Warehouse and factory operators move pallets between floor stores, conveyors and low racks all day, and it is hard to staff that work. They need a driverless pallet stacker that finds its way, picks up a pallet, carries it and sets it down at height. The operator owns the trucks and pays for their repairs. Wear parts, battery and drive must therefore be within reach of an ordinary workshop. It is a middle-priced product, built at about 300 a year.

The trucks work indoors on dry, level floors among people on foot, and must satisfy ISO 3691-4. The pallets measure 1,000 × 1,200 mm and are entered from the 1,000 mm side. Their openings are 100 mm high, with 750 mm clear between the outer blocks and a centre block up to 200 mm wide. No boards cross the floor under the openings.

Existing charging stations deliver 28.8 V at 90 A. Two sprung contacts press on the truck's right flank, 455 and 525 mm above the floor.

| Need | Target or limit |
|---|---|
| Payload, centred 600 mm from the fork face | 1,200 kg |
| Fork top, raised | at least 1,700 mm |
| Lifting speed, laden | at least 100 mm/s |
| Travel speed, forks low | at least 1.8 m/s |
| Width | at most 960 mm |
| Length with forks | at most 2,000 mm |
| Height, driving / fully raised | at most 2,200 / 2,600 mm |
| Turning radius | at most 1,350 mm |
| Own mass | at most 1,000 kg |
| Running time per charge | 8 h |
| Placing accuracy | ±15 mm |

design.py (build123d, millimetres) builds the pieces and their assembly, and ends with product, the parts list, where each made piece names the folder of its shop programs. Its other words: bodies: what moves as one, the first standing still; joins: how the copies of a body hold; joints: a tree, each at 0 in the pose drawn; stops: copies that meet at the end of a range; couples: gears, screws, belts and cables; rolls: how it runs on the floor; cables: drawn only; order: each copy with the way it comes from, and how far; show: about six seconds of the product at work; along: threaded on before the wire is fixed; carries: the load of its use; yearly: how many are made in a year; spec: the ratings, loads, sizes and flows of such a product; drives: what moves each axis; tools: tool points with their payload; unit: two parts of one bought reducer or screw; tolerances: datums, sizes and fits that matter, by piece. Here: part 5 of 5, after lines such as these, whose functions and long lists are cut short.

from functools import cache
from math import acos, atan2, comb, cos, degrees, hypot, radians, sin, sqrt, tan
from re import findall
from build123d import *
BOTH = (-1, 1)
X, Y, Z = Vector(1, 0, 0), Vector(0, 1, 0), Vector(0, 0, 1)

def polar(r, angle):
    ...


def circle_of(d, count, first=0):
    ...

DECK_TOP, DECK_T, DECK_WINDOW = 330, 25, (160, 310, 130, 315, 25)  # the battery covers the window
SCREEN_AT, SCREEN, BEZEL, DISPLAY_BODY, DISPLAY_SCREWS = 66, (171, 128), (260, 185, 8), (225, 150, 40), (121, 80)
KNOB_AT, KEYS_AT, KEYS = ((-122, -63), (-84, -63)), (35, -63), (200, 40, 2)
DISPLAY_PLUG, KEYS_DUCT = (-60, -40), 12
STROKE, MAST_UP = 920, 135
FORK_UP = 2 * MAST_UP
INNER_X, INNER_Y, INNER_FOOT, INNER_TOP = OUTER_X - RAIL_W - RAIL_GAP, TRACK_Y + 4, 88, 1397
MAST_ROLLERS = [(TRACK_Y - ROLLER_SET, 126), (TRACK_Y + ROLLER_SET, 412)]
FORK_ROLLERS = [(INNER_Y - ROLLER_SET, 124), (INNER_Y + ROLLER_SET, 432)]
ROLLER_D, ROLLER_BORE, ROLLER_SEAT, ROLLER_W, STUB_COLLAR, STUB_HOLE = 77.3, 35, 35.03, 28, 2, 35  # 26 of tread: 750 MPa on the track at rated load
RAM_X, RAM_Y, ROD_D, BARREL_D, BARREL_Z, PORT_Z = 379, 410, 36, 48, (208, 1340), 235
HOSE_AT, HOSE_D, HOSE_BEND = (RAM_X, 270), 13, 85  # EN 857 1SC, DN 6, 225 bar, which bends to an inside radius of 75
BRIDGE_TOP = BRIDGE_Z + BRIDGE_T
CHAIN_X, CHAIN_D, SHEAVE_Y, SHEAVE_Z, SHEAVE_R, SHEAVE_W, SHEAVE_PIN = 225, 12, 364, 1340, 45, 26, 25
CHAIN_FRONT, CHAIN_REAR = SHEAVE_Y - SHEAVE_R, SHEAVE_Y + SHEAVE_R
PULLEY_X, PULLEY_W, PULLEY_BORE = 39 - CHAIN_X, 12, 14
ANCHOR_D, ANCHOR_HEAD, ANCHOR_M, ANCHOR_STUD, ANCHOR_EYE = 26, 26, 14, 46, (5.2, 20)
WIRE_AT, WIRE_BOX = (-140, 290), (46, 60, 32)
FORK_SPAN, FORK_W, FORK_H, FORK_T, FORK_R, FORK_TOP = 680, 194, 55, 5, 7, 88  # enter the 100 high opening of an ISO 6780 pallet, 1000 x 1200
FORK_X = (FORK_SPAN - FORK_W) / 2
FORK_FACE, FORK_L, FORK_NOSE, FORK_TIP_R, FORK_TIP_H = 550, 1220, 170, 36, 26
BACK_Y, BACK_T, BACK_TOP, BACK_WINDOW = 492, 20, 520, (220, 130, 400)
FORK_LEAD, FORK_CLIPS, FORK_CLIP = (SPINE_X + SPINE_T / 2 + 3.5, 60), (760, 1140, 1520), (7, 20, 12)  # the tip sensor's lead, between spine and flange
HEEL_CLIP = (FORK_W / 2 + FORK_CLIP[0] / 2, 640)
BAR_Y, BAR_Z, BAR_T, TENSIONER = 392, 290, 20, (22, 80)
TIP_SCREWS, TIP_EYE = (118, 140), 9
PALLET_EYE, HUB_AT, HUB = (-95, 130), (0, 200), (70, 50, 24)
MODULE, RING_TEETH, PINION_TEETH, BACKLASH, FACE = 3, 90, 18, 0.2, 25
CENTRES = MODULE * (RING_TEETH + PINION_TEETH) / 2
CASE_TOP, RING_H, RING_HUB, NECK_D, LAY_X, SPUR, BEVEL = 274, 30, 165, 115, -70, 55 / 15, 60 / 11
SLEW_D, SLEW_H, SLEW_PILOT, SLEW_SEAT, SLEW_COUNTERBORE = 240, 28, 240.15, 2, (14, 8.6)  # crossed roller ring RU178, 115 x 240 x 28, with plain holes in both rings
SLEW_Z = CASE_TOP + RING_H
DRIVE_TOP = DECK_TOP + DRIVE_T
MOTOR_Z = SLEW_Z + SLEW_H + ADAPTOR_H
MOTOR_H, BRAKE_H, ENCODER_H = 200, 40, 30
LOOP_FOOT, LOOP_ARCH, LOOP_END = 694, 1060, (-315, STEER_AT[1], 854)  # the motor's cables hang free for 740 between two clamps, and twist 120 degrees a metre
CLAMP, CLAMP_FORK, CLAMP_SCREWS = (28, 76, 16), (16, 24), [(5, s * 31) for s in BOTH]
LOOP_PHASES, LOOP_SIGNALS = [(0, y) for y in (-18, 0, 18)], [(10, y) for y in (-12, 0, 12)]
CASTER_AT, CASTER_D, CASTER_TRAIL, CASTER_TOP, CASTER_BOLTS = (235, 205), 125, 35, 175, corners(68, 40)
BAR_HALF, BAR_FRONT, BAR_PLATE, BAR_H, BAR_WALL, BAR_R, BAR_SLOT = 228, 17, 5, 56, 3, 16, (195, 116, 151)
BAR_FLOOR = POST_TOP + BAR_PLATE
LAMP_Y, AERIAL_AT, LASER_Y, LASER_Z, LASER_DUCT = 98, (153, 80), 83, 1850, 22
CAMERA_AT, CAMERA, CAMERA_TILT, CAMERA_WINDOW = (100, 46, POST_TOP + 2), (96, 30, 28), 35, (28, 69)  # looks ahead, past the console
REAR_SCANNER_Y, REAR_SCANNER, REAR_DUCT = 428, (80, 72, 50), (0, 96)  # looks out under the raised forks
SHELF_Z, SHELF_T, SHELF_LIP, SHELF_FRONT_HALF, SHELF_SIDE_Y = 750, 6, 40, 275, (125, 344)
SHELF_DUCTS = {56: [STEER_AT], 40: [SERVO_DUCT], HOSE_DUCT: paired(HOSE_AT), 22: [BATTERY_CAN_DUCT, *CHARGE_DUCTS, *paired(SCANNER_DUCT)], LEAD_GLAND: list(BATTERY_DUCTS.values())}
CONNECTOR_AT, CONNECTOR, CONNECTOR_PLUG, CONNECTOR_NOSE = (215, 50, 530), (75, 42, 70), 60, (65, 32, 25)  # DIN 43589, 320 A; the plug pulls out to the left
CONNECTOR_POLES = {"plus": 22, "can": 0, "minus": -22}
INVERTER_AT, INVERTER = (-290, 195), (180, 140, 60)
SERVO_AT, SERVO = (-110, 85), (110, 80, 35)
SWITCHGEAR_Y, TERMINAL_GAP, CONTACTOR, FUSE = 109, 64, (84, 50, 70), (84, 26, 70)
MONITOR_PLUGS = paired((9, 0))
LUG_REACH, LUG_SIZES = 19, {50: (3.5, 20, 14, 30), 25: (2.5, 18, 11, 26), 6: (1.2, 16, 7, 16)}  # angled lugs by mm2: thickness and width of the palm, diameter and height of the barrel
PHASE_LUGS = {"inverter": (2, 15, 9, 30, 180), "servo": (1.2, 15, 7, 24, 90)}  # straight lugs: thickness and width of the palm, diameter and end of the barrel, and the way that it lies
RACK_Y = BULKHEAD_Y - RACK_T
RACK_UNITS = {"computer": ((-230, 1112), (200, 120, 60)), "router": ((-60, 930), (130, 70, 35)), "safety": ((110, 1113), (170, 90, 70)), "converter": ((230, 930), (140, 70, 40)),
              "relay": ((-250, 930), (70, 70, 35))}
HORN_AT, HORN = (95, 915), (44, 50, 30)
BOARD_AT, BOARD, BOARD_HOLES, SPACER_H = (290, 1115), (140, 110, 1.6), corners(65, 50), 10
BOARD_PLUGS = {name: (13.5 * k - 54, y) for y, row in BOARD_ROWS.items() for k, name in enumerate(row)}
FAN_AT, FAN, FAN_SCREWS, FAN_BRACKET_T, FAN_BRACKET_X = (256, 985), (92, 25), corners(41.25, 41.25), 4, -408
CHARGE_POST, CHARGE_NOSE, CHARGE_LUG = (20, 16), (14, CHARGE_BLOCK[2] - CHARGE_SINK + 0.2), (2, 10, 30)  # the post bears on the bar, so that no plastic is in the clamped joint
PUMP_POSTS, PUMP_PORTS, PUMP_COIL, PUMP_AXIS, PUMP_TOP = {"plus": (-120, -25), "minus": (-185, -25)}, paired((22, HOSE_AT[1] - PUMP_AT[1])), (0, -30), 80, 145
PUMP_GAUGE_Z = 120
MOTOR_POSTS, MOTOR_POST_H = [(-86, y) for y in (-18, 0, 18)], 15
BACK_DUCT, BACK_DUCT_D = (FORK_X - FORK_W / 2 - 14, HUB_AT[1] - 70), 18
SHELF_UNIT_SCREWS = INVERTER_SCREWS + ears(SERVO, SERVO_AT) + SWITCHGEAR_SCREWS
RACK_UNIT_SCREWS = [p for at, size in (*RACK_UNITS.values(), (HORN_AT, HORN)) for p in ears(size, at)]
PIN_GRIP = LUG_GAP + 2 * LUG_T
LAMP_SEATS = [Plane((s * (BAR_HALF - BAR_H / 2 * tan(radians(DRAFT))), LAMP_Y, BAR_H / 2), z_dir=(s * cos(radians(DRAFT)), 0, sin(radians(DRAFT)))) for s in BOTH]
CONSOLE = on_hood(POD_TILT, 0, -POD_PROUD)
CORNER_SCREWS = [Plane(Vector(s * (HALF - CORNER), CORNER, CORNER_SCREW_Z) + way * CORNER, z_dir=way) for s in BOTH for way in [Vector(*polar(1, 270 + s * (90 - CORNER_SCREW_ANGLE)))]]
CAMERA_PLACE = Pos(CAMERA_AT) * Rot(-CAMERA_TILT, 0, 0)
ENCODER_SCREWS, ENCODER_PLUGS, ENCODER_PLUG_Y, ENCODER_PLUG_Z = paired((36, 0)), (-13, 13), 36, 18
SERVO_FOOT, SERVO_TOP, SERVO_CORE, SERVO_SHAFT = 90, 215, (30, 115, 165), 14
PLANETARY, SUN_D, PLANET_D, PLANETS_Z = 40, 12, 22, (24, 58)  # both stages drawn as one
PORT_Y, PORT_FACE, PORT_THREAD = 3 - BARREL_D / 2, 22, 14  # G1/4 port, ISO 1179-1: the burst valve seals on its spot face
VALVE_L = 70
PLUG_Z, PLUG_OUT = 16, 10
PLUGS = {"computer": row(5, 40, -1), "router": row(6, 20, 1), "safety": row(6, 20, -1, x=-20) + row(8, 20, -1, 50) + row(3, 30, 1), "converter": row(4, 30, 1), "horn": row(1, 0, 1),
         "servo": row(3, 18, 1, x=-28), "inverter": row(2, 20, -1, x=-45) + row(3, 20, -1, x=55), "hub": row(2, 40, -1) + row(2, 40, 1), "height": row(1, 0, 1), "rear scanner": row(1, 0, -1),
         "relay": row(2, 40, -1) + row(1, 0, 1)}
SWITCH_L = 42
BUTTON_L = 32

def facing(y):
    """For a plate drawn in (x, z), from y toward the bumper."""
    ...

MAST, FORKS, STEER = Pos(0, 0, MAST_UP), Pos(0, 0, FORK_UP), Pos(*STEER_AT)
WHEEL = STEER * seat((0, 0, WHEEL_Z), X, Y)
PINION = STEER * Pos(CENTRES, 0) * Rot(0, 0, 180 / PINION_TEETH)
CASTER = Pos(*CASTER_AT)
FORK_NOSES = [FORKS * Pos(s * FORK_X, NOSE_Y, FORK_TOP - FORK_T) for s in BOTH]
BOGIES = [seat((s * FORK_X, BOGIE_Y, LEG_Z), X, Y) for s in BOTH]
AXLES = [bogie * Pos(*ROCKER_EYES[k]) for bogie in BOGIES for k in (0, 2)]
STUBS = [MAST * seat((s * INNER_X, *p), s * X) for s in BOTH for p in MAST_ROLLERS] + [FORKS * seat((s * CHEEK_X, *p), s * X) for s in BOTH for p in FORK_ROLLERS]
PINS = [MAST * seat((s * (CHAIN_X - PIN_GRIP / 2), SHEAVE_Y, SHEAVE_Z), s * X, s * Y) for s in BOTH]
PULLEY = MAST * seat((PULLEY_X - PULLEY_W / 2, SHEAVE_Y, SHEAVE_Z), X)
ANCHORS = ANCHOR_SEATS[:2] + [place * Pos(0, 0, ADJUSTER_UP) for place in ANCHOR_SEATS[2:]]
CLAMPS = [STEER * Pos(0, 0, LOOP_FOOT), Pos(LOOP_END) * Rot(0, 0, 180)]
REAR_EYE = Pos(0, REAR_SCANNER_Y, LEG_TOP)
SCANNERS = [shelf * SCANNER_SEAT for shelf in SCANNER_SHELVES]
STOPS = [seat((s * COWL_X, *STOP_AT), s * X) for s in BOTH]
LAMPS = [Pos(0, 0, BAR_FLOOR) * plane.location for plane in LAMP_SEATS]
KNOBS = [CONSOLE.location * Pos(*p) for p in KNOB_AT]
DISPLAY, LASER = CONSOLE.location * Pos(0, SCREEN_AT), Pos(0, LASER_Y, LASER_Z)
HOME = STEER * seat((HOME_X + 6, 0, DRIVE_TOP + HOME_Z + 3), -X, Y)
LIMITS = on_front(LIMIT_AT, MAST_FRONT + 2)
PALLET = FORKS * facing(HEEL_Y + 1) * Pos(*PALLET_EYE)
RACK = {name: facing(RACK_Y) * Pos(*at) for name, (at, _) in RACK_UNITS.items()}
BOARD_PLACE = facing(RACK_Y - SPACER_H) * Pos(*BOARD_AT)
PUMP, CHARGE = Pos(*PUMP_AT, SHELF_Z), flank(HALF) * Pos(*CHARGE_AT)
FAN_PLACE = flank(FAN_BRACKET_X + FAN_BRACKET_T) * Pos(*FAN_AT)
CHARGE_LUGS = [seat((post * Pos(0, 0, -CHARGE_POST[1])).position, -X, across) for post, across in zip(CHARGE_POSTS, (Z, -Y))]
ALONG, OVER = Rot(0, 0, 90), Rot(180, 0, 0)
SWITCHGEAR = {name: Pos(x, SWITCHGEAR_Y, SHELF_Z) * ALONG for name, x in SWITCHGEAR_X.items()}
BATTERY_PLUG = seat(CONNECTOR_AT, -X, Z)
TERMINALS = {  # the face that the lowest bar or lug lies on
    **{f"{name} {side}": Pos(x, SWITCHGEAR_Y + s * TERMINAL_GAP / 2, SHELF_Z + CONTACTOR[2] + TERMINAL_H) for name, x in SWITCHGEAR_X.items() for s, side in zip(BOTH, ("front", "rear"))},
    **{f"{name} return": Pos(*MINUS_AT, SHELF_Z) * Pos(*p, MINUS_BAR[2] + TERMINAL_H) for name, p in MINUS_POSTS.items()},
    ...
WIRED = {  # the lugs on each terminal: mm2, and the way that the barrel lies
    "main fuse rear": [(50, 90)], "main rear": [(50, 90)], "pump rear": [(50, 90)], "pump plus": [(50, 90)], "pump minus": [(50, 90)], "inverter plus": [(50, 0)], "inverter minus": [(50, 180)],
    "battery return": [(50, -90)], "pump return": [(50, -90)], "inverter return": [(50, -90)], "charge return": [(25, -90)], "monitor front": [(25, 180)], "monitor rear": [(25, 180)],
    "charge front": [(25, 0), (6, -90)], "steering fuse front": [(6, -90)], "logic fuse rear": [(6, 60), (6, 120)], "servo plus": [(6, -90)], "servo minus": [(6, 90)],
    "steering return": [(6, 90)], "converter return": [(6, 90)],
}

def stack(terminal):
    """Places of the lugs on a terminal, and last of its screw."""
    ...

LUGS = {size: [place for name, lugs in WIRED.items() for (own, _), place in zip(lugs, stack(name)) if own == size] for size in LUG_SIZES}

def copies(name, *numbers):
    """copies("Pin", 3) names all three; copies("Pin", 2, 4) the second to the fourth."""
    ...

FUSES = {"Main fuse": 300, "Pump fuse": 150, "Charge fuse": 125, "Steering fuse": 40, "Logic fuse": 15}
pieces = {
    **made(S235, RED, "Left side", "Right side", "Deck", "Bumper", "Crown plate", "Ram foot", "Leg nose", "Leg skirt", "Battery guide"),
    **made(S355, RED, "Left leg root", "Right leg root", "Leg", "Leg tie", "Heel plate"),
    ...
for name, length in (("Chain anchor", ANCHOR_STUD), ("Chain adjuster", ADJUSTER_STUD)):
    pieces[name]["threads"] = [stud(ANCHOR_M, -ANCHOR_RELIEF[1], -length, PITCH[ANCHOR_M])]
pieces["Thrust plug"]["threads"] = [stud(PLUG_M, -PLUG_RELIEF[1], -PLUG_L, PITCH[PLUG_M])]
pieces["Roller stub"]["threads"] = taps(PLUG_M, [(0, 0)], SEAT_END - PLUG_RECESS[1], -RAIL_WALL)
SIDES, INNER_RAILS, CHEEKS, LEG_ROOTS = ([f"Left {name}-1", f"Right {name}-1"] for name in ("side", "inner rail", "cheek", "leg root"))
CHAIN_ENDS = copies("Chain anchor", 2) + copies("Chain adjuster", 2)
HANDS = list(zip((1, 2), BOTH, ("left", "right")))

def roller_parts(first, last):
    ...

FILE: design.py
bodies = {
    "chassis": ["Bulkhead-1"],
    "drive unit": ["Gear case-1", "Ring gear-1", "Slewing ring inner-1", "Motor adaptor-1", "Steering lug-1", "Traction stator-1", "Brake-1", "Traction encoder-1", "Motor cable bracket-1", "Cable clamp-1",
                   *copies("Gear case screw", 12), *copies("Motor screw", 4), *copies("Brake screw", 3), *copies("Encoder screw with thread lock", 2), *copies("Cable clamp screw", 2)],
    "drive wheel": ["Wheel shaft-1", "Drive wheel centre-1", "Drive tyre-1", *copies("Wheel bolt", 5)],
    "lay shaft": ["Lay shaft-1"],
    "traction rotor": ["Traction rotor-1", "Input pinion-1", "Key-1", "Key-3", "Brake disc-1", "Brake circlip-1"],
    "steering rotor": ["Steering rotor-1"],
    "steering pinion": ["Steering shaft-1", "Pinion-1", "Key-2", "Pinion washer-1", "Pinion screw with thread lock-1"],
    "inner mast": [*INNER_RAILS, "Cross head-1", "Mast tie-1", "Pulley clip-1", "Wire eye-1", *copies("Sheave lug", 4), *roller_parts(1, 4),
                   *[c for name in ("Sheave pin", "Sheave pin shim", "Circlip", "Ram rod", "Rod seat", "Rod sleeve", "Rod buffer", "Rod washer", "Rod screw") for c in copies(name, 2)]],
    "carriage": ["Carriage plate-1", "Anchor bar-1", "Pallet sensor-1", "Switch nut-5", "Sensor hub-1", "Cable tensioner-1", *copies("Fork spine", 4), *copies("Fork heel", 4), *copies("Tip sensor screw", 4), *roller_parts(5, 8),
                 *CHEEKS, *[c for name in ("Fork", "Fork nose", "Fork skirt", "Fork tip sensor", "Hub screw", "Chain adjuster") for c in copies(name, 2)], *copies("Lead clip", 8),
                 *[c for name in ("Chain pin", "Chain pin clip", "Anchor nut", "Anchor lock nut") for c in copies(name, 3, 4)]],
    "cable pulley": ["Cable pulley-1"],
    "caster": ["Caster fork-1"],
    **{f"{hand} sheave": [f"Sheave-{k}", f"Needle bearing-{k}"] for k, _, hand in HANDS},
    **{f"{hand} caster wheel": [f"Caster wheel-{k}"] for k, _, hand in HANDS},
    **{f"{hand} bogie": [f"Bogie pin-{k}", *copies("Rocker", 2 * k - 1, 2 * k), *copies("Load axle", 2 * k - 1, 2 * k), *copies("Load bearing inner", 4 * k - 3, 4 * k),
                         *copies("Axle shim", 4 * k - 3, 4 * k), *[f"Roll pin-{row + 2 * k - j}" for row in (0, 4, 8) for j in (0, 1)]] for k, _, hand in HANDS},
    **{f"load roller {k}": [f"Load roller-{k}", *copies("Load bearing outer", 2 * k - 1, 2 * k)] for k in range(1, 5)},
    **{f"mast roller {k}": [f"Mast roller outer-{k}"] for k in range(1, 9)},
}


def joined(how, first, *others):
    return [[first, other, how] for other in others]


# Welds are MAG fillet and butt welds
joins = [
    *joined("weld", "Bulkhead-1", *SIDES, "Deck-1", "Bridge-1", "Stirrup-1", "Leg tie-1", *copies("Outer rail", 2), *LEG_ROOTS),
    *joined("weld", "Deck-1", *SIDES, "Bumper-1", "Stirrup-1", *copies("Battery guide", 2)),
    *joined("weld", "Bumper-1", *SIDES, *copies("Guard hanger", 2)),
    *joined("weld", "Crown plate-1", *SIDES),
    *joined("weld", "Leg tie-1", *LEG_ROOTS),
    *joined("weld", "Cross head-1", *INNER_RAILS, *copies("Sheave lug", 4)),
    *joined("weld", "Mast tie-1", *INNER_RAILS),
    *joined("weld", "Carriage plate-1", "Anchor bar-1", *CHEEKS, *copies("Fork", 2), *copies("Fork spine", 4), *copies("Fork heel", 4)),
    *[[f"Fork spine-{k}", f"Fork heel-{k}", "weld"] for k in range(1, 5)],
    *joined("weld", "Anchor bar-1", *CHEEKS),
    *joined("weld", "Post front-1", "Post foot-1", "Post left-1", "Post right-1", "Head plate-1"),
    *joined("weld", "Post back-1", "Post left-1", "Post right-1", "Head plate-1"),
    ["Head plate-1", "Camera lug-1", "weld"],
    *[join for k, _, _ in HANDS for join in (
        *joined("weld", f"Outer rail-{k}", f"Heel plate-{k}", f"Ram foot-{k}", f"Ram collar-{k}"),
        *joined("weld", SIDES[k - 1], f"Heel plate-{k}", f"Ram foot-{k}"),
        *joined("weld", LEG_ROOTS[k - 1], f"Outer rail-{k}", f"Heel plate-{k}", SIDES[k - 1], f"Leg-{k}"),
        *joined("weld", f"Leg-{k}", f"Leg nose-{k}", f"Leg skirt-{k}"),
        *joined("weld", f"Leg nose-{k}", f"Leg skirt-{k}"),
        *joined("weld", f"Fork-{k}", f"Fork nose-{k}", f"Fork skirt-{k}", *copies("Fork spine", 2 * k - 1, 2 * k), *copies("Fork heel", 2 * k - 1, 2 * k)),
        *joined("weld", f"Fork nose-{k}", f"Fork skirt-{k}"),
        *joined("weld", INNER_RAILS[k - 1], *copies("Roller stub", 2 * k - 1, 2 * k)),
        *joined("weld", CHEEKS[k - 1], *copies("Roller stub", 2 * k + 3, 2 * k + 4)),
        *joined("weld", f"Scanner guard-{k}", f"Scanner shelf-{k}", f"Guard tab-{k}", f"Guard tab-{k + 2}"),
        *joined("glue", f"Fork heel-{k + 1}", f"Lead clip-{4 * k - 3}"),
        *joined("glue", f"Fork spine-{k + 1}", *copies("Lead clip", 4 * k - 2, 4 * k)),
        *joined("glue", f"Hood ledge-{k}", f"Ledge pad-{k}"),
        *joined("press", f"Leg-{k}", *copies("Bogie bush", 2 * k - 1, 2 * k)),
        *joined("press", f"Sheave-{k}", f"Needle bearing-{k}"),
        *joined("snap", f"Sheave pin-{k}", f"Circlip-{k}"))],  # spread with pliers
    *[[f"Roller stub-{k}", f"Mast roller inner-{k}", "press"] for k in range(1, 9)],
    *[[f"Load roller-{(k + 1) // 2}", f"Load bearing outer-{k}", "press"] for k in range(1, 9)],
    *[[f"Rocker-{(k - 1) % 4 + 1}", f"Roll pin-{k}", "press"] for k in range(1, 13)],
    *[[f"Chain pin-{k}", f"Chain pin clip-{k}", "snap"] for k in range(1, 5)],
    *joined("press", "Drive plate-1", *copies("Steering stop", 2)),
    *joined("press", "Deck-1", *copies("Drive plate dowel", 2)),
    *joined("press", "Bridge-1", *copies("Post dowel", 2)),
    *joined("press", "Head-1", *copies("Head insert", 4)),  # knurled inserts, pressed in hot
    *joined("press", "Console-1", *copies("Console insert", 4)),  # likewise
    ["Motor adaptor-1", "Steering lug-1", "press"],
    ["Traction rotor-1", "Brake circlip-1", "snap"],
    *joined("press", "Traction rotor-1", "Key-1", "Key-3"),
    ["Steering shaft-1", "Key-2", "press"],
    ["Sheave pin-1", "Pulley clip-1", "snap"],
    ["Console-1", "Key strip-1", "glue"],
]


def joint(name, on, place, kind="hinge", moves=None, axis=None, **more):
    return {"name": name, "type": kind, "on": on, "moves": moves or name, "at": list(place.position), "axis": list(axis or place.z_axis.direction), **more}


LIFT_RANGE = [-MAST_UP, STROKE - MAST_UP]
joints = [
    joint("steering", "chassis", STEER * Pos(0, 0, SLEW_Z + SLEW_H / 2), moves="drive unit", range=[-90, 90]),
    joint("steering pinion", "chassis", PINION * Pos(0, 0, DECK_TOP)),
    joint("steering rotor", "chassis", PINION * Pos(0, 0, DRIVE_TOP + sum(SERVO_CORE[1:]) / 2)),
    joint("traction", "drive unit", WHEEL, moves="drive wheel"),
    joint("lay shaft", "drive unit", STEER * Pos(LAY_X, 0, 215)),
    joint("traction rotor", "drive unit", STEER * Pos(0, 0, MOTOR_Z + MOTOR_H / 2)),
    joint("mast lift", "chassis", Pos(0, *MAST_ROLLERS[1]), "slide", "inner mast", range=LIFT_RANGE),
    joint("fork lift", "inner mast", Pos(0, *FORK_ROLLERS[1]), "slide", "carriage", range=LIFT_RANGE),
    joint("cable pulley", "inner mast", PULLEY * Pos(0, 0, PULLEY_W / 2)),
    joint("caster", "chassis", CASTER * Pos(0, 0, CASTER_TOP - 16)),  # the swivel; its 12 of spring travel has no joint
    *[joint(f"{hand} sheave", "inner mast", PINS[k - 1] * Pos(0, 0, PIN_GRIP / 2), axis=X) for k, _, hand in HANDS],
    *[joint(f"{hand} caster wheel", "caster", CASTER * Pos(s * 30, CASTER_TRAIL, CASTER_D / 2), axis=X) for _, s, hand in HANDS],
    *[joint(f"{hand} bogie", "chassis", BOGIES[k - 1], holds_by="load") for k, _, hand in HANDS],  # free on its pin, and kept level by the floor
    *[joint(f"load roller {k + 1}", ("left bogie", "right bogie")[k // 2], place) for k, place in enumerate(AXLES)],
    *[joint(f"mast roller {k + 1}", ("inner mast", "carriage")[k // 4], place * Pos(0, 0, STUB_COLLAR + ROLLER_W / 2)) for k, place in enumerate(STUBS)],
]


def put(names, way=None, travel=60):
    names = [names] if isinstance(names, str) else list(names)
    return {"put": names, **({"from": list(way), "travel": travel} if way is not None else {})}


def from_sides(left, right, travel=60, way=1):
    return [put(left, -way * X, travel), put(right, way * X, travel)]


def carry(names, *moves):
    return {**put(names), "path": [list(move) for move in moves]}


def built(name, *steps):
    return {"group": name, "steps": list(steps)}


def group(name, way, travel, *steps):
    return [built(name, *steps), put("@" + name, way, travel)]


def bogie_steps(k, s):
    rollers = [step for r in (2 * k - 1, 2 * k) for step in group(
        f"load roller {r}", X, 120, put(f"Load roller-{r}"),
        *from_sides(*[[f"Load bearing outer-{b}", f"Load bearing inner-{b}"] for b in (2 * r - 1, 2 * r)], 30),
        put(f"Load axle-{r}", X, 110), *from_sides(f"Axle shim-{2 * r - 1}", f"Axle shim-{2 * r}", 20))]
    pins = [f"Roll pin-{row + 2 * k - j}" for row in (0, 4) for j in (0, 1)]
    return [*[carry(f"Bogie bush-{2 * k - (1 - side) // 2}", -20 * side * X, 60 * Z) for side in BOTH],
            *group(f"bogie {k}", Z, 120, put(f"Rocker-{2 * k - 1}"), *rollers, put(f"Rocker-{2 * k}", X, 30), put(pins, Z, 50)),
            put(f"Bogie pin-{k}", s * X, 140), put(copies("Roll pin", 2 * k + 7, 2 * k + 8), Z, 50)]


def stub_steps(name, first, travel=40):
    return from_sides(copies(name, first, first + 1), copies(name, first + 2, first + 3), travel)


def roller_steps(first):
    rings = [put([f"Mast roller inner-{k}", f"Mast roller outer-{k}"], X * (-1 if k < first + 2 else 1), 40) for k in range(first, first + 4)]
    return [*rings, *stub_steps("Thrust plug", first), *from_sides(copies("Plug set screw", first, first + 1), copies("Plug set screw", first + 2, first + 3), 30, -1)]

def anchor_steps(first):
    """An adjuster's lock nut lies above its plate, a fixed anchor's under its nut."""
    above, below = (["Anchor lock nut"], ["Anchor nut"]) if first > 2 else ([], ["Anchor nut", "Anchor lock nut"])
    ends = [group(f"anchor {k}", Z, 70, put(CHAIN_ENDS[k - 1]), put(f"Chain pin-{k}", -X, 40), put(f"Chain pin clip-{k}", Z, 15), *[put(f"{name}-{k}", -Z, 70) for name in above]) for k in (first, first + 1)]
    return [*ends[0], *ends[1], *[carry(copies(name, first, first + 1), -70 * Z, -400 * Y) for name in below]]


OUT = CONSOLE.z_dir
order = [
    put("Bulkhead-1"), put(LEG_ROOTS, Y), put("Leg tie-1", Z), put(copies("Outer rail", 2), Y), put(copies("Heel plate", 2), Y), put(copies("Leg", 2), Y), put(copies("Ram foot", 2), Z, 200),
    put("Deck-1", -Y), put(copies("Battery guide", 2), Z), put("Stirrup-1", -Z), *from_sides(*SIDES), put("Bumper-1", -Y, 100), put(copies("Guard hanger", 2), -Z), put("Crown plate-1", -Y, 100),
    put("Bridge-1", Z), *from_sides("Ram collar-1", "Ram collar-2"), put(copies("Leg nose", 2), Y), put(copies("Leg skirt", 2), -Z),
    put([*copies("Drive plate dowel", 2), *copies("Post dowel", 2)], Z, 30), *[put(f"Corner screw-{k}", screw.z_dir, 20) for k, screw in enumerate(CORNER_SCREWS, 1)],
    *[step for k, s, _ in HANDS for step in bogie_steps(k, s)],
    put(["Caster plate-1", "Caster fork-1", *copies("Caster wheel", 2)], -Z, 180), put(copies("Caster screw", 4), -Z, 30),
    put(copies("Proximity switch", 2, 3), -Y), carry("Switch nut-3", -60 * Y, -200 * Z), put("Switch nut-4", -Y, 400),
    put([*copies("Grommet 14", 2), "Grommet 28-1", *copies("Crown grommet", 2)], -Z, 12), put([*copies("Deck grommet", 2), *copies("Deck hose grommet", 2), "Bridge grommet-1"], Z, 35),
    put("Bulkhead grommet-1", -Y, 35), put(["Rear scanner-1", "Rear scanner window-1"], Z), put(copies("Rear scanner screw", 2), Z),
    *anchor_steps(1), put("Cable gland-1", Z), put("Height encoder-1", Z), put(copies("Height encoder screw", 2), Z, 30),
    built("drive",
           put("Drive plate-1"), put(["Slewing ring outer-1", "Slewing ring inner-1"], -Z), put(copies("Slewing ring screw", 12), -Z), put(copies("Steering stop", 2), Z),
           *group("gear case", -Z, 120, put(["Gear case-1", "Input pinion-1", "Lay shaft-1", "Wheel shaft-1"]), put("Ring gear-1", Z, 110),
                  put(["Drive wheel centre-1", "Drive tyre-1"], X, 140), put(copies("Wheel bolt", 5), X, 70)),
           *group("adaptor", Z, 70, put("Motor adaptor-1"), put("Steering lug-1", -X)), put(copies("Gear case screw", 12), Z, 120),
           *group("motor", Z, 60, put(["Traction stator-1", "Traction rotor-1"]), put(["Key-1", "Key-3"], X, 20), put(["Brake-1", "Brake disc-1"], Z, 80), put("Brake circlip-1", Z, 40),
                  put("Traction encoder-1", Z), put(copies("Encoder screw with thread lock", 2), Z, 20)), put(copies("Motor screw", 4), Z, 30),
           put("Motor cable bracket-1", Z), put(copies("Brake screw", 3), Z), put("Cable clamp-1", Z), put(copies("Cable clamp screw", 2), Z, 30),
           *group("gearmotor", Z, 100, put([f"Steering {part}-1" for part in ("gearbox", "shaft", "stator", "rotor")]), put("Key-2", PINION.x_axis.direction, 20), put("Pinion-1", -Z), put("Pinion washer-1", -Z, 20),
                  put("Pinion screw with thread lock-1", -Z, 30)), put(copies("Gearmotor screw", 4), Z, 30),
           *group("home switch", Z, 60, put("Home bracket-1"), put("Proximity switch-1", -X), put("Switch nut-1", X, 20), put("Switch nut-2", -X, 50)), put(copies("Home bracket screw", 2), Z)),
    carry("@drive", 340 * Z, -400 * Y), carry(copies("Drive plate screw", 6), 400 * Z, -400 * Y), put("Gear guard-1", -Z, 300), put(copies("Gear guard screw", 2), -Z, 300),
    *[carry([f"Ram barrel-{k}", f"Ram rod-{k}", f"Bleed screw-{k}"], 25 * Z, 150 * Y) for k in (1, 2)], put(copies("Keeper sleeve", 2), Y), *from_sides("Keeper screw-1", "Keeper screw-2", 80),
    put(copies("Ram washer", 2), -Z, 200), put(copies("Ram screw", 2), -Z, 220), carry(copies("Burst valve", 2), -110 * Y, -300 * Z), put(copies("Rod seat", 2), Z),
    *group("mast", Z, 1200,
           put("Cross head-1"), put(INNER_RAILS, -Z), put("Mast tie-1", -Y), put(copies("Sheave lug", 4), -Z), *stub_steps("Roller stub", 1), *roller_steps(1),
           *[step for k, s, _ in HANDS for step in (*group(f"sheave {k}", -Y, 120, put(f"Sheave-{k}"), put(f"Needle bearing-{k}", s * X, 40)),
                                                   put(f"Sheave pin-{k}", -s * X, 80), put(f"Sheave pin shim-{k}", s * X, 7), put(f"Circlip-{k}", s * X, 7))],
           put("Cable pulley-1", X, 30), put("Pulley clip-1", -Z, 25), put("Wire eye-1", -Z),
           *group("carriage", -Z, 560,
                  put("Carriage plate-1"), put("Anchor bar-1", -Y), put(CHEEKS, -Y), put(copies("Fork spine", 4), Y), put(copies("Fork heel", 4), Y), put(copies("Fork", 2), Z, 500), put(copies("Fork nose", 2), Y),
                  put(copies("Fork skirt", 2), -Z), *stub_steps("Roller stub", 5), *roller_steps(5), *anchor_steps(3), put("Cable tensioner-1", -Z), put(copies("Fork tip sensor", 2), -Z),
                  put(copies("Tip sensor screw", 4), Z, 20), put(copies("Lead clip", 8), -Z), put("Pallet sensor-1", -Y), put("Switch nut-5", -Y, 40), put("Sensor hub-1", -Y), put(copies("Hub screw", 2), -Y, 20))),
    *[put(copies(name, 2), Z, 70) for name in ("Rod sleeve", "Rod buffer", "Rod washer", "Rod screw")],
    *[step for k, _, _ in HANDS for step in group(
        f"corner {k}", -Z, 160, put(f"Scanner guard-{k}"), put(f"Scanner shelf-{k}", Z, 100), put([f"Guard tab-{k}", f"Guard tab-{k + 2}"], Z, 140),
        put([f"Safety scanner-{k}", f"Scanner window-{k}"], -Z, 90), put(copies("Scanner screw", 4 * k - 3, 4 * k), Z, 20))],
    put("Foot guard-1", -Z), put(copies("Foot guard packing", 4), -Z), *[step for name in ("Foot guard screw", "Side guard screw") for step in from_sides(copies(name, 4)[::2], copies(name, 4)[1::2], 30)],
    put([*copies("Front guard screw", 2), *copies("Bumper screw", 4)], -Y, 30),
    *group("charge plate", X, 50, put("Charge block-1"), put(copies("Charge bar", 2), X, 20), put(copies("Charge post", 4), -X, 30), put([*copies("Charge stud", 2), *copies("Charge bar screw", 2)], X)),
    put(copies("Charge block sleeve", 4), X, 20), put(copies("Charge block screw", 4), X, 30), *[put(copies(name, 2), -X, 30) for name in ("Charge lug", "Charge spring washer", "Charge nut")],
    *[step for k, _, _ in HANDS for step in group(f"ledge {k}", -Y, 100, put(f"Hood ledge-{k}"), put(f"Ledge pad-{k}", Z))], put(copies("Ledge screw", 4), -Y, 400),
    *group("rack", -Y, 400, put("Rack plate-1"), put(["Navigation computer-1", "Network switch-1", "Safety controller-1", "Converter-1", "Brake relay-1", "Horn-1"], -Y),
           put(copies("Rack unit screw", len(RACK_UNIT_SCREWS)), -Y, 90), put(copies("Board spacer", 4), -Y, 20), put("IO board-1", -Y, 20), put(copies("Board screw", 4), -Y, 20)),
    put(copies("Rack screw", 6), -Y, 400),
    *group("power tray", -Y, 400, put("Shelf-1"), put([*copies("Grommet 22", len(SHELF_DUCTS[22])), *copies("Shelf hose grommet", 2), "Grommet 40-1", "Grommet 56-1"], Z, 12),
           put(copies("Battery lead gland", 2), -Z), put(["Pump block-1", "Pump motor-1", "Oil tank-1"], Z), put(copies("Pump screw", 4), Z, 220),
           put(["Traction inverter-1", "Steering drive-1", *[f"{name}-1" for name in FUSES], "Charge monitor-1", "Minus busbar-1", "Main contactor-1", *copies("Contactor", 2)], Z, 220),
           put(copies("Shelf unit screw", len(SHELF_UNIT_SCREWS)), Z, 220), put(["Battery busbar-1", "Switched busbar-1", *copies("Busbar link", 2)], Z),
           *[put(lug, Z) for size in LUG_SIZES for lug in copies(f"Cable lug {size}", len(LUGS[size]))], put([*copies("Traction phase lug", 3), *copies("Steering phase lug", 3)], Z),
           put(copies("Terminal screw", len(TERMINALS)), Z)),
    put(copies("Shelf screw", 3), -Y, 400), put(copies("Shelf packing", 2), -Z, 30), *from_sides("Shelf side screw-1", "Shelf side screw-2", 30),
    put("Shelf cable bracket-1", Z), put(copies("Cable bracket screw", 2), Z, 220), put("Cable clamp-2", Z), put(copies("Cable clamp screw", 3, 4), Z, 30),
    *group("fan", -Y, 400, put("Fan bracket-1"), put("Fan-1", X), put(copies("Fan screw", 4), X, 40)), put(copies("Fan bracket screw", 2), -Y, 400),
    put("Battery-1", -Y, 400), put(copies("Battery screw", 2), Z, 30), carry("Battery plug-1", -40 * X, -100 * Y),
    put("Hood bar-1", -Y), put(copies("Hood bar screw", 2), Z, 80),
    *group("post", Z, 60,
           put("Post front-1"), put("Post foot-1", -Z), *from_sides("Post left-1", "Post right-1"), put("Post back-1", Z, 80), put("Head plate-1", Z),
           put("Camera lug-1", Z), put("Depth camera-1", Z), put(copies("Camera screw", 2), X, 20),
           *group("head", Z, 80, put("Head-1"), put("Head grommet-1", Z, 12), put(copies("Head insert", 4), -Z), put(copies("Head spacer", 4), -Z), put(copies("Aerial", 2), Z, 30), put(copies("Aerial nut", 2), -Z),
                  *[step for k, lamp in enumerate(LAMP_SEATS, 1) for step in (put(f"Signal lamp-{k}", lamp.z_dir, 30), carry(f"Panel nut-{k}", -14 * lamp.z_dir, -60 * Z))]),
           put(copies("Head screw", 4), -Z, 30),
           *group("laser", Z, 120, put("Laser plate-1"), put(copies("Laser pillar", 3), -Z), put(copies("Laser plate screw", 3), Z, 30),
                  put([f"Navigation laser {part}-1" for part in ("base", "body", "window", "cap")], Z), put(copies("Laser screw", 4), -Z, 20)),
           put(copies("Pillar screw", 3), -Z, 30)),
    put(copies("Post screw", 4), Z, 90),
    *group("cowl", -Y, 200, put("Cowl-1"), *from_sides("Stop button plate-1", "Stop button plate-2", 20), *from_sides("Emergency stop button-1", "Emergency stop button-2"),
           *from_sides("Panel nut-3", "Panel nut-4", 40, -1)),
    put(copies("Cowl screw", 2), -Y, 30),
    *group("hood", -Y, 350, put("Hood-1"), put("Front panel-1", OUT),
           *group("console", OUT, 100, put("Console-1"), put(copies("Console insert", 4), -OUT), put(["Display-1", "Screen-1"], OUT), put(copies("Display spring washer", 4), -OUT, 20),
                  put(copies("Display screw", 4), -OUT, 20), put(["Key switch-1", "Joystick-1", "Key strip-1"], OUT), put(copies("Panel nut", 5, 6), -OUT, 40)),
           put(copies("Console screw", 4), -OUT, 30)),
    put(copies("Hood sleeve", 4), -Y, 20), put(copies("Hood screw", 4), -Y, 30),
]


# Cables, hoses and chains
BEND, HEADER_H = 3.5, 8  # bend radius in diameters; height of a plug on the board
PLUS, MINUS, PHASE, SIGNAL, NETWORK = "red rubber", "black rubber", "orange rubber", "grey rubber", "green rubber"


def laid(d, start, words, end, body="chassis"):
    """Points and headings of a run. Each word leads to the next corner; an axis without a number goes to that of the end, and r gives a corner its own radius."""
    end, points = Vector(end), [Vector(start)]
    for word in words.split():
        point = dict(zip("xyz", points[-1]))
        point.update({axis: float(value) if value else getattr(end, axis.upper()) for axis, value in findall(r"([xyz])(-?[\d.]*)", word)})
        points.append(Vector(*point.values()))
    points.append(end)
    run = [(points[0], (points[1] - points[0]).normalized())]
    for a, b, c, word in zip(points, points[1:], points[2:], words.split()):
        u, v = (b - a).normalized(), (c - b).normalized()
        half, r = radians(u.get_angle(v)) / 2, float(word.partition("r")[2] or BEND * d)
        run += [(b - u * r * tan(half), u), (b + (v - u).normalized() * r * (1 / cos(half) - 1), (u + v).normalized()), (b + v * r * tan(half), v)]
    run.append((end, (end - points[-2]).normalized()))
    return [[body, list(point), list(heading)] for point, heading in run]


def cable(d, finish, *runs):
    return {"d": d, "finish": finish, "through": [point for run in runs for point in run]}


def lead(d, finish, start, words, end, body="chassis"):
    return cable(d, finish, laid(d, start, words, end, body))


def over_sheave(x):
    return [["inner mast", [x, SHEAVE_Y - y, MAST_UP + SHEAVE_Z + z], [0, z / SHEAVE_R, y / SHEAVE_R]] for y, z in (polar(SHEAVE_R, a) for a in range(0, 181, 30))]


def spot(place, *point):
    return (place * Pos(*point)).position


def sockets(place, size, kind):
    return [spot(place, x, side * (size[1] / 2 + PLUG_OUT), z) for x, side, z in PLUGS[kind]]


PORT = {**{name: sockets(RACK[name], size, name) for name, (_, size) in RACK_UNITS.items()},
        "horn": sockets(facing(RACK_Y) * Pos(*HORN_AT), HORN, "horn"), "height": sockets(Pos(*WIRE_AT, BRIDGE_TOP) * ALONG, WIRE_BOX, "height"),
        "inverter": sockets(Pos(*INVERTER_AT, SHELF_Z) * ALONG, INVERTER, "inverter"), "servo": sockets(Pos(*SERVO_AT, SHELF_Z), SERVO, "servo"),
        "hub": sockets(FORKS * facing(BACK_Y) * Pos(*HUB_AT), HUB, "hub"), "rear scanner": sockets(REAR_EYE, REAR_SCANNER, "rear scanner")}
SAFETY = dict(zip(("traction off", "steering off", "angle", "speed", "brake", "board", "left scanner", "home", "reset", "main", "dock", "charge", "rear scanner", "right scanner",
                   "left stop", "height", "right stop"), PORT["safety"]))
HEADER = {name: spot(BOARD_PLACE, x, y, BOARD[2] + HEADER_H) for name, (x, y) in BOARD_PLUGS.items()}
COIL = {name: spot(SWITCHGEAR[name], 0, 0, CONTACTOR[2] + PLUG_OUT) for name in ("pump", "main", "charge")}
MONITOR_SENSE, MONITOR_OUT = (spot(SWITCHGEAR["monitor"], *p, FUSE[2] + PLUG_OUT) for p in MONITOR_PLUGS)
CRIMP = {name + " upper" * k: spot(stack(name)[k], LUG_REACH, 0, LUG_SIZES[size][3]) for name, lugs in WIRED.items() for k, (size, _) in enumerate(lugs)}
CRIMP |= {f"{drive} {phase}": spot(stack(f"{drive} {phase}")[0], end, 0, barrel / 2) for drive, (_, _, barrel, end, _) in PHASE_LUGS.items() for phase in "UVW"}
BATTERY = {name: spot(BATTERY_PLUG, x, 0, CONNECTOR_PLUG) for name, x in CONNECTOR_POLES.items()}
CHARGE_MINUS, CHARGE_PLUS = (spot(lug, 0, CHARGE_LUG[2], CHARGE_LUG[1] / 2) for lug in CHARGE_LUGS)
MOTOR_TOP, SERVO_GLANDS = STEER * Pos(0, 0, MOTOR_Z + MOTOR_H), [STEER * Pos(CENTRES + s * 14, 0, DRIVE_TOP + SERVO_TOP) for s in BOTH]
ENCODER = [spot(MOTOR_TOP, x, ENCODER_PLUG_Y, BRAKE_H + ENCODER_PLUG_Z) for x in ENCODER_PLUGS]


def looped(d, finish, offset, fixed_words, fixed_end, motor_words, motor_end):
    """From the tray through its clamp, over the arch, and down the steering axis through the clamp on the motor."""
    x, y = offset
    motor, tray = spot(CLAMPS[0], x, y, CLAMP[2]), spot(CLAMPS[1], x, -y, CLAMP[2])
    r, mid = (motor.X - tray.X) / 2, (motor.X + tray.X) / 2
    to_tray = [[body, point, [-c for c in heading]] for body, point, heading in laid(d, tray, fixed_words, fixed_end)[::-1]]
    arch = [["chassis", [mid - u, motor.Y, LOOP_ARCH + v], [v / r, 0, u / r]] for u, v in (polar(r, a) for a in range(0, 181, 45))]
    return cable(d, finish, to_tray, arch, laid(d, motor, motor_words, motor_end, "drive unit"))


def tip_lead(k, s):
    inside, outside, duct_x, duct_z = s * (FORK_X - FORK_LEAD[0]), s * (FORK_X - HEEL_CLIP[0]), s * BACK_DUCT[0], FORK_UP + BACK_DUCT[1]
    words = f"y1690 x{s * (FORK_X - 57)}y1650 x{inside}y1584z{FORK_UP + FORK_LEAD[1]} y732 x{outside}y708 y535 x{duct_x}z{duct_z} y x{duct_x - s * 26}z{duct_z + 18} x"
    return lead(4, SIGNAL, spot(FORK_NOSES[k - 1], 0, TIP_SCREWS[0] - 6, -11), words, PORT["hub"][k - 1], "carriage")


# Rails
#   Battery, 24 V: isolator and plug -> 300 A fuse -> battery busbar -> 400 A main contactor -> switched busbar -> traction inverter (250 A peak); 50 mm2, bars of 120 mm2.
#     The inverter precharges this rail from the 15 A branch before the main contactor closes.
#   Pump, 24 V 130 A: switched busbar -> 150 A fuse -> link -> 200 A pump contactor -> pump motor; 50 mm2.
#   Steering, 24 V 20 A, 60 A peak: switched busbar -> 40 A fuse -> M8 posts of the steering drive; 6 mm2.
#   Charge, 28.8 V 90 A: plus bar -> charge contactor -> link -> 125 A fuse -> battery busbar; minus bar -> shunt of the charge monitor -> minus busbar; 25 mm2.
#     A flat battery is charged at its own socket.
#   Logic, 24 V 7.5 A: battery busbar -> 15 A fuse -> 12.5 A converter, which the key switch turns on -> IO board, with a 10 A fuse and one for each lead that leaves it.
#   Each return has its own terminal on the minus busbar; the chassis carries no current.
#   The ties that hold the runs to the walls, the boots over the terminals, and the one lug and nut on each stud of the traction motor are left out
# Drivers and inputs
#   Traction motor: inverter, three phases of 16 mm2.
#     Its brake: the inverter's two outputs, each through two contacts of the brake relay in series; the first stage stops the empty truck, both the laden one, and both close at rest.
#     Its encoder: one output to the inverter, one to the safety controller. All six are torsion cables, and make one loop between two clamps.
#   Steering motor: steering drive, three phases of 6 mm2. Its encoder: one channel to the drive, one to the safety controller, which checks it by the home switch.
#   Pump motor: pump contactor. Pump contactor, lowering valve, fan, horn and lamps: outputs of the IO board.
#   Stop buttons, three safety scanners, height encoder and the key's reset: safety controller. It drops the main contactor, whose mirror contact it reads,
#     both drives' torque, the supply of the pump contactor and lowering valve, and the brake relay, whose feedback contacts it reads:
#     the first stage at once, the second at rest or as soon as the speed falls too slowly, whatever the inverter does.
#     It picks the scanners' fields by speed and steering angle, and allows 0.8 m/s forks first, and 0.3 m/s with the load raised or the forks down before the rear scanner.
#   Charge contactor: safety controller, only at rest and once the charge monitor reads the charger's voltage across both bars. It opens when less than 2 A has flowed
#     into the battery for a second, and the truck drives off only after the monitor has read the bars dead.
#   Battery, both drives, safety controller and computer: CAN, through the IO board. Mast switches and oil pressure: its inputs.
#   Fork tip sensors and pallet sensor: sensor hub on the carriage, and one trailing cable to the IO board, kept taut by the tensioner.
#   Navigation laser, depth camera and aerials: network switch, with power over Ethernet, up the post. Display, joystick and keys: computer; their leads have slack for the hood.
cables = [
    # Lift
    *[cable(CHAIN_D, "blackened steel", [["chassis", list(spot(ANCHORS[k - 1], 0, 0, ANCHOR_HEAD)), list(Z)]], over_sheave(s * CHAIN_X), [["carriage", list(spot(ANCHORS[k + 1], 0, 0, ANCHOR_HEAD)), list(-Z)]])
      for k, s, _ in HANDS],  # leaf chains LH0844, each as one round strand from clevis to clevis, without its links
    *[lead(HOSE_D, MINUS, (s * RAM_X, RAM_Y + PORT_Y - VALVE_L, PORT_Z), f"y z955r{HOSE_BEND} x", spot(PUMP, *PUMP_PORTS[k - 1], PUMP_TOP + 12))
      for k, s, _ in HANDS],  # oil hoses; the turn at each end is a crimped steel elbow of 90 degrees with a swivel nut, drawn as one with the hose
    cable(1, "steel", [["chassis", [*WIRE_AT, BRIDGE_TOP + WIRE_BOX[2] + 8], list(Z)], ["inner mast", [*WIRE_AT, MAST_UP + INNER_TOP - 16], list(Z)]]),  # draw wire
    # Battery and charge rails
    lead(12, PLUS, BATTERY["plus"], "x20y38 z900 x y", CRIMP["main fuse rear"]),  # battery, plus
    lead(12, MINUS, BATTERY["minus"], "x-16y38 z845 x-150y32 xy", CRIMP["battery return"]),  # battery, minus
    lead(12, PLUS, CRIMP["main rear"], "z905 x110y186 x-70 xy", CRIMP["inverter plus"]),  # inverter, plus
    lead(12, MINUS, CRIMP["inverter minus"], "z890 xy", CRIMP["inverter return"]),  # inverter, minus
    lead(12, PLUS, CRIMP["pump rear"], "z965 xy", CRIMP["pump plus"]),  # pump, plus
    lead(12, MINUS, CRIMP["pump minus"], "z1002 xy", CRIMP["pump return"]),  # pump, minus
    lead(9, PLUS, CHARGE_PLUS, "z600 x385z700 z885 x345y150 xy", CRIMP["charge front"]),  # charge, plus
    lead(9, MINUS, CHARGE_MINUS, "y242 z600 x385y210z700 z925 x300y xy", CRIMP["monitor rear"]),  # charge, minus
    lead(9, MINUS, CRIMP["monitor front"], "z885 x-70y xy", CRIMP["charge return"]),  # charge, from the shunt
    lead(6, PLUS, CRIMP["steering fuse front"], "z865 x-30 xy", CRIMP["servo plus"]),  # steering drive, plus
    lead(6, MINUS, CRIMP["servo minus"], "z830 xy", CRIMP["steering return"]),  # steering drive, minus
    lead(4, PLUS, CRIMP["logic fuse rear upper"], "z878 x190y128 x-20 x-185y z", PORT["inverter"][0]),  # precharge
    # Motors
    *[looped(8, PHASE, offset, "z", CRIMP[f"inverter {phase}"], "z662 x", spot(MOTOR_TOP, *post, 0)) for phase, offset, post in zip("UVW", LOOP_PHASES, MOTOR_POSTS)],
    looped(5, SIGNAL, LOOP_SIGNALS[0], "z818 x-352y215 y290 xy", PORT["relay"][0], "z675 xy95 z", spot(MOTOR_TOP, 0, -72, 28)),  # brake, from its relay
    lead(5, SIGNAL, PORT["inverter"][1], "x-190 z855 x y", PORT["relay"][1]),  # brake outputs, to the relay
    looped(5, SIGNAL, LOOP_SIGNALS[1], "z818 x-290y x-185 z", PORT["inverter"][2], "z672 xy265 z", ENCODER[0]),  # encoder
    looped(5, SIGNAL, LOOP_SIGNALS[2], "z818 x-340y250 z1005 x y", SAFETY["speed"], "z678 xy265 z", ENCODER[1]),  # safe speed
    *[lead(6, PHASE, spot(SERVO_GLANDS[0], *offset, 0), f"z{718 - 7 * k} x{7 * k - 83}y158 z", CRIMP[f"servo {phase}"]) for k, (phase, offset) in enumerate(zip("UVW", circle_of(7, 3, 100)))],  # steering motor
    lead(5, SIGNAL, spot(SERVO_GLANDS[1], 0, 3, 0), "z727 x-79y175 z x", PORT["servo"][2]),  # steering encoder
    lead(5, SIGNAL, spot(SERVO_GLANDS[1], 0, -3, 0), "z727 x-68y171 z1012 x y", SAFETY["angle"]),  # safe angle
    # Logic rail
    lead(5, PLUS, CRIMP["logic fuse rear"], "z995 xy", PORT["converter"][1]),  # converter, plus
    lead(5, MINUS, CRIMP["converter return"], "z935 x-240y150 y290 x20 xz995 y", PORT["converter"][0]),  # converter, minus
    lead(4, SIGNAL, spot(KNOBS[0], -3, 0, -BUTTON_L), "y59z964 y90 z880 y130 z974 y255 x z1003 y", PORT["converter"][2]),  # key switch
    lead(6, PLUS, HEADER["supply"], "y285 x320 z1005 y x", PORT["converter"][3]),  # supply of the IO board
    lead(6, SIGNAL, HEADER["computer"], "y262 x z1020 y", PORT["computer"][3]),  # computer
    lead(5, SIGNAL, HEADER["safety"], "y280 z1035 y x", SAFETY["board"]),  # safety controller
    lead(5, SIGNAL, HEADER["switch"], "y305 z1110 x205 y255 x z1015 y", PORT["router"][5]),  # network switch
    # Outputs
    lead(4, SIGNAL, HEADER["horn"], "y298 z972 x y", PORT["horn"][0]),  # horn
    lead(4, SIGNAL, HEADER["fan"], "y305 z988 x-330 z920 x y", spot(FAN_PLACE, 20, -FAN[0] / 2, FAN[1] / 2)),  # fan
    lead(4, SIGNAL, HEADER["valve"], "y300 z980 y x", spot(PUMP, *PUMP_COIL, PUMP_TOP + 45)),  # lowering valve
    lead(4, SIGNAL, HEADER["pump"], "y300 z1005 y150 x y", COIL["pump"]),  # pump contactor
    lead(4, SIGNAL, HEADER["left lamp"], "y295 z1185 x-8 y331 z1320 y184 z1757 x-209y165 y66 x-168 y x-194z", spot(LAMPS[0], 0, 0, -14)),  # left lamp
    lead(4, SIGNAL, HEADER["right lamp"], "y301 z1185 x8 y331 z1320 y184 z1757 x209y165 y66 x168 y x194z", spot(LAMPS[1], 0, 0, -14)),  # right lamp
    # Inputs and CAN
    lead(4, SIGNAL, HEADER["pressure"], "y305 z975 y150 x z", spot(PUMP, 0, -90, PUMP_GAUGE_Z)),  # oil pressure
    lead(4, SIGNAL, HEADER["bottom"], "y308 x389 z1000 y154 z222 y315 z x", spot(LIMITS[0], 0, 0, SWITCH_L)),  # mast down
    lead(4, SIGNAL, HEADER["top"], "y310 z1189 x z", spot(LIMITS[1], 0, 0, SWITCH_L)),  # mast up
    lead(5, SIGNAL, HEADER["inverter"], "y270 z1022 x-185 y320 z y", PORT["inverter"][4]),  # inverter
    lead(5, SIGNAL, HEADER["servo"], "y288 z1048 x200 y340 x28 z x", PORT["servo"][0]),  # steering drive
    lead(5, SIGNAL, HEADER["battery"], "y275 x370 z1050 y130 z940 x300y70 x10 x-19y82 z x100y", BATTERY["can"]),  # battery
    # Stop circuit
    lead(4, SIGNAL, SAFETY["left stop"], "z1194 y300 x-283 y329 z1232 x-360 z y", spot(STOPS[0], 0, 0, 1 - BUTTON_L)),  # left stop button
    lead(4, SIGNAL, SAFETY["right stop"], "z1196 x283 z1232 x360 z y", spot(STOPS[1], 0, 0, 1 - BUTTON_L)),  # right stop button
    lead(4, SIGNAL, spot(KNOBS[0], 3, 0, -BUTTON_L), "y59z964 y90 z880 y130 z964 y194 z1030 x y", SAFETY["reset"]),  # reset
    lead(6, SIGNAL, SAFETY["left scanner"], "z1036 x-388 y150 z255 y x-310 z210 x", spot(SCANNERS[0], 0, 0, 20)),  # left scanner
    lead(6, SIGNAL, SAFETY["right scanner"], "z1035 y240 x385 y145 z255 y x310 z210 x", spot(SCANNERS[1], 0, 0, 20)),  # right scanner
    lead(6, SIGNAL, SAFETY["rear scanner"], "z1035 y215 x380z1025 y153 z195 y335 z x", PORT["rear scanner"][0]),  # rear scanner
    lead(4, SIGNAL, SAFETY["home"], "z1042 y240 x-380 y150 z y", spot(HOME, 0, 0, SWITCH_L)),  # steering home switch
    lead(5, SIGNAL, SAFETY["height"], "z1202 y290 x-155 y335z1195 z1237 y x-208 z", PORT["height"][0]),  # height encoder
    lead(4, SIGNAL, SAFETY["traction off"], "z800 x-170 y z", PORT["inverter"][3]),  # safe torque off, traction
    lead(4, SIGNAL, SAFETY["steering off"], "z x", PORT["servo"][1]),  # safe torque off, steering
    lead(4, SIGNAL, SAFETY["main"], "z1035 y190 z965 xy", COIL["main"]),  # main contactor and its mirror contact
    lead(4, SIGNAL, SAFETY["charge"], "z1035 y200 z985 xy", COIL["charge"]),  # charge contactor
    lead(4, SIGNAL, SAFETY["dock"], "z1035 y185 z950 xy", MONITOR_OUT),  # charge monitor: voltage there, current flowing in
    lead(4, PLUS, CRIMP["charge front upper"], "z865 x290y95 xy", MONITOR_SENSE),  # voltage on the plus bar, fused at its lug
    lead(5, SIGNAL, SAFETY["brake"], "z996 y278 x y", PORT["relay"][2]),  # brake relay and its feedback contacts
    # Network and console
    lead(6, NETWORK, PORT["router"][0], "z990 xz1027", PORT["computer"][4]),  # computer
    lead(4, MINUS, PORT["router"][1], "z1050 y300 x-8 z1178 y339 z1328 y192 z1770 x-203y165 y x", (-AERIAL_AT[0], AERIAL_AT[1], BAR_FLOOR + BAR_H - 14)),  # left aerial
    lead(6, NETWORK, PORT["router"][2], "z1075 y285 x0 y339 z1328 y192 z1792 x-206y165 y104 x-120 x-80y66z x10 x30y", spot(CAMERA_PLACE, -CAMERA[0] / 2, 0, CAMERA[2] / 2)),  # depth camera
    lead(6, NETWORK, PORT["router"][3], "z1120 y285 x y331 z1320 y184 z1792 x206y165 y104 x75 x50y x", spot(LASER, 0, 0, -14)),  # navigation laser
    lead(4, MINUS, PORT["router"][4], "z1150 y290 x8 y339 z1328 y192 z1770 x203y165 y x", (*AERIAL_AT, BAR_FLOOR + BAR_H - 14)),  # right aerial
    lead(6, SIGNAL, spot(DISPLAY, *DISPLAY_PLUG, -DISPLAY_BODY[2] - 10), "y125z1030 z935 y180 z1012 y255 x y", PORT["computer"][0]),  # display
    lead(4, SIGNAL, spot(KNOBS[1], 0, 0, -BUTTON_L), "y59z964 y90 z890 y120 z985 x-114 y300 x y", PORT["computer"][1]),  # joystick
    lead(3, SIGNAL, spot(CONSOLE.location, *KEYS_AT, 0), "y58z965 y90 z880 y125 z977 y308 x z1000 y", PORT["computer"][2]),  # keys
    # Forks
    cable(6, NETWORK, laid(6, HEADER["hub"], "y270 z1200 x y335 z1229 yz1249", (PULLEY_X, CHAIN_FRONT, BRIDGE_TOP + 22)), over_sheave(PULLEY_X),
          laid(6, (PULLEY_X, CHAIN_REAR, FORK_UP + BAR_Z + BAR_T), "z420 x-130 z532 xy", PORT["hub"][2], "carriage")),  # trailing cable
    *[tip_lead(k, s) for k, s, _ in HANDS],  # tip sensors
    lead(4, SIGNAL, spot(PALLET, 0, 0, SWITCH_L), "y445 z522 x0y440 xy", PORT["hub"][3], "carriage"),  # pallet sensor
]

product = {
    "name": "Driverless pallet stacker robot, 1200 kg",
    "yearly": 300,
    "pieces": pieces,
    "bodies": bodies,
    "joins": joins,
    "joints": joints,
    "stops": [{"joint": "mast lift", "at": end, "between": ["Ram rod-1", "Ram barrel-1"]} for end in LIFT_RANGE],
    "couples": [
        {"follows": "steering pinion", "drive": "steering", "ratio": -RING_TEETH / PINION_TEETH, "between": ["Pinion-1", "Ring gear-1"]},
        {"follows": "steering rotor", "drive": "steering pinion", "ratio": PLANETARY, "between": ["Steering rotor-1", "Steering shaft-1"], "unit": True},
        {"follows": "lay shaft", "drive": "traction", "ratio": BEVEL, "between": ["Lay shaft-1", "Wheel shaft-1"], "unit": True},
        {"follows": "traction rotor", "drive": "lay shaft", "ratio": -SPUR, "between": ["Input pinion-1", "Lay shaft-1"], "unit": True},
        {"follows": "fork lift", "drive": "mast lift", "ratio": 1, "cable": True},  # two leaf chains over the sheaves; these and the mast rollers turn by friction and are not coupled
    ],
    "drives": [
        {"joint": "traction", "by": ["Traction stator-1", "Traction rotor-1"], "rated": 160, "peak": 400, "speed": 1000, "brake": True},  # the motor's own peak; the inverter holds it to the rated torque
        {"joint": "steering", "by": ["Steering stator-1", "Steering rotor-1"], "rated": 200, "peak": 500, "speed": 75},
        {"joint": "mast lift", "by": ["Ram barrel-1", "Ram rod-1"], "rated": 29600, "peak": 31600, "speed": 57, "brake": True},  # both cylinders, at 150 and 160 bar; the brake is the power pack's seat valves
    ],
    "tools": [{"on": "Fork-1", "at": [0, FORK_FACE + 600, FORK_TOP + FORK_UP], "payload_kg": 1200}],  # both forks share it, at a load centre of 600
    "rolls": {"along": [0, -1, 0], "driven_by": "traction",
              "wheels": [["traction", "Drive tyre-1"], *[[f"{hand} caster wheel", f"Caster wheel-{k}"] for k, _, hand in HANDS], *[[f"load roller {k}", f"Load roller-{k}"] for k in range(1, 5)]]},
    "carries": [{"on": copies("Fork", 2), "newtons": 11800}],
    "tolerances": {"together": [["Drive plate", "Deck"], ["Post foot", "Bridge"]]},
    "cables": cables,
    "order": order,
    "show": [
        {"move": {"mast lift": -MAST_UP}, "seconds": 0.8},
        {"move": {"traction": -400}, "seconds": 1.2},
        {"move": {"mast lift": STROKE - MAST_UP}, "seconds": 2},
        {"move": {"mast lift": 0, "traction": 0}, "seconds": 1.6},
        {"move": {"steering": 90}, "seconds": 0.8},
        {"move": {"steering": 0}, "seconds": 0.6},
    ],
    "spec": {"grams": 860000, "size": [None, FORK_FACE + FORK_L, 1966], "volts": 24, "run_hours": 8,  # the run time is an estimate: 4.3 kWh at a mean 450 W
             "work": [{"drive": "mast lift", "by": "fluid", "out": "fork lift", "travel": STROKE, "newtons": 11800, "rated": 29600}]},
}
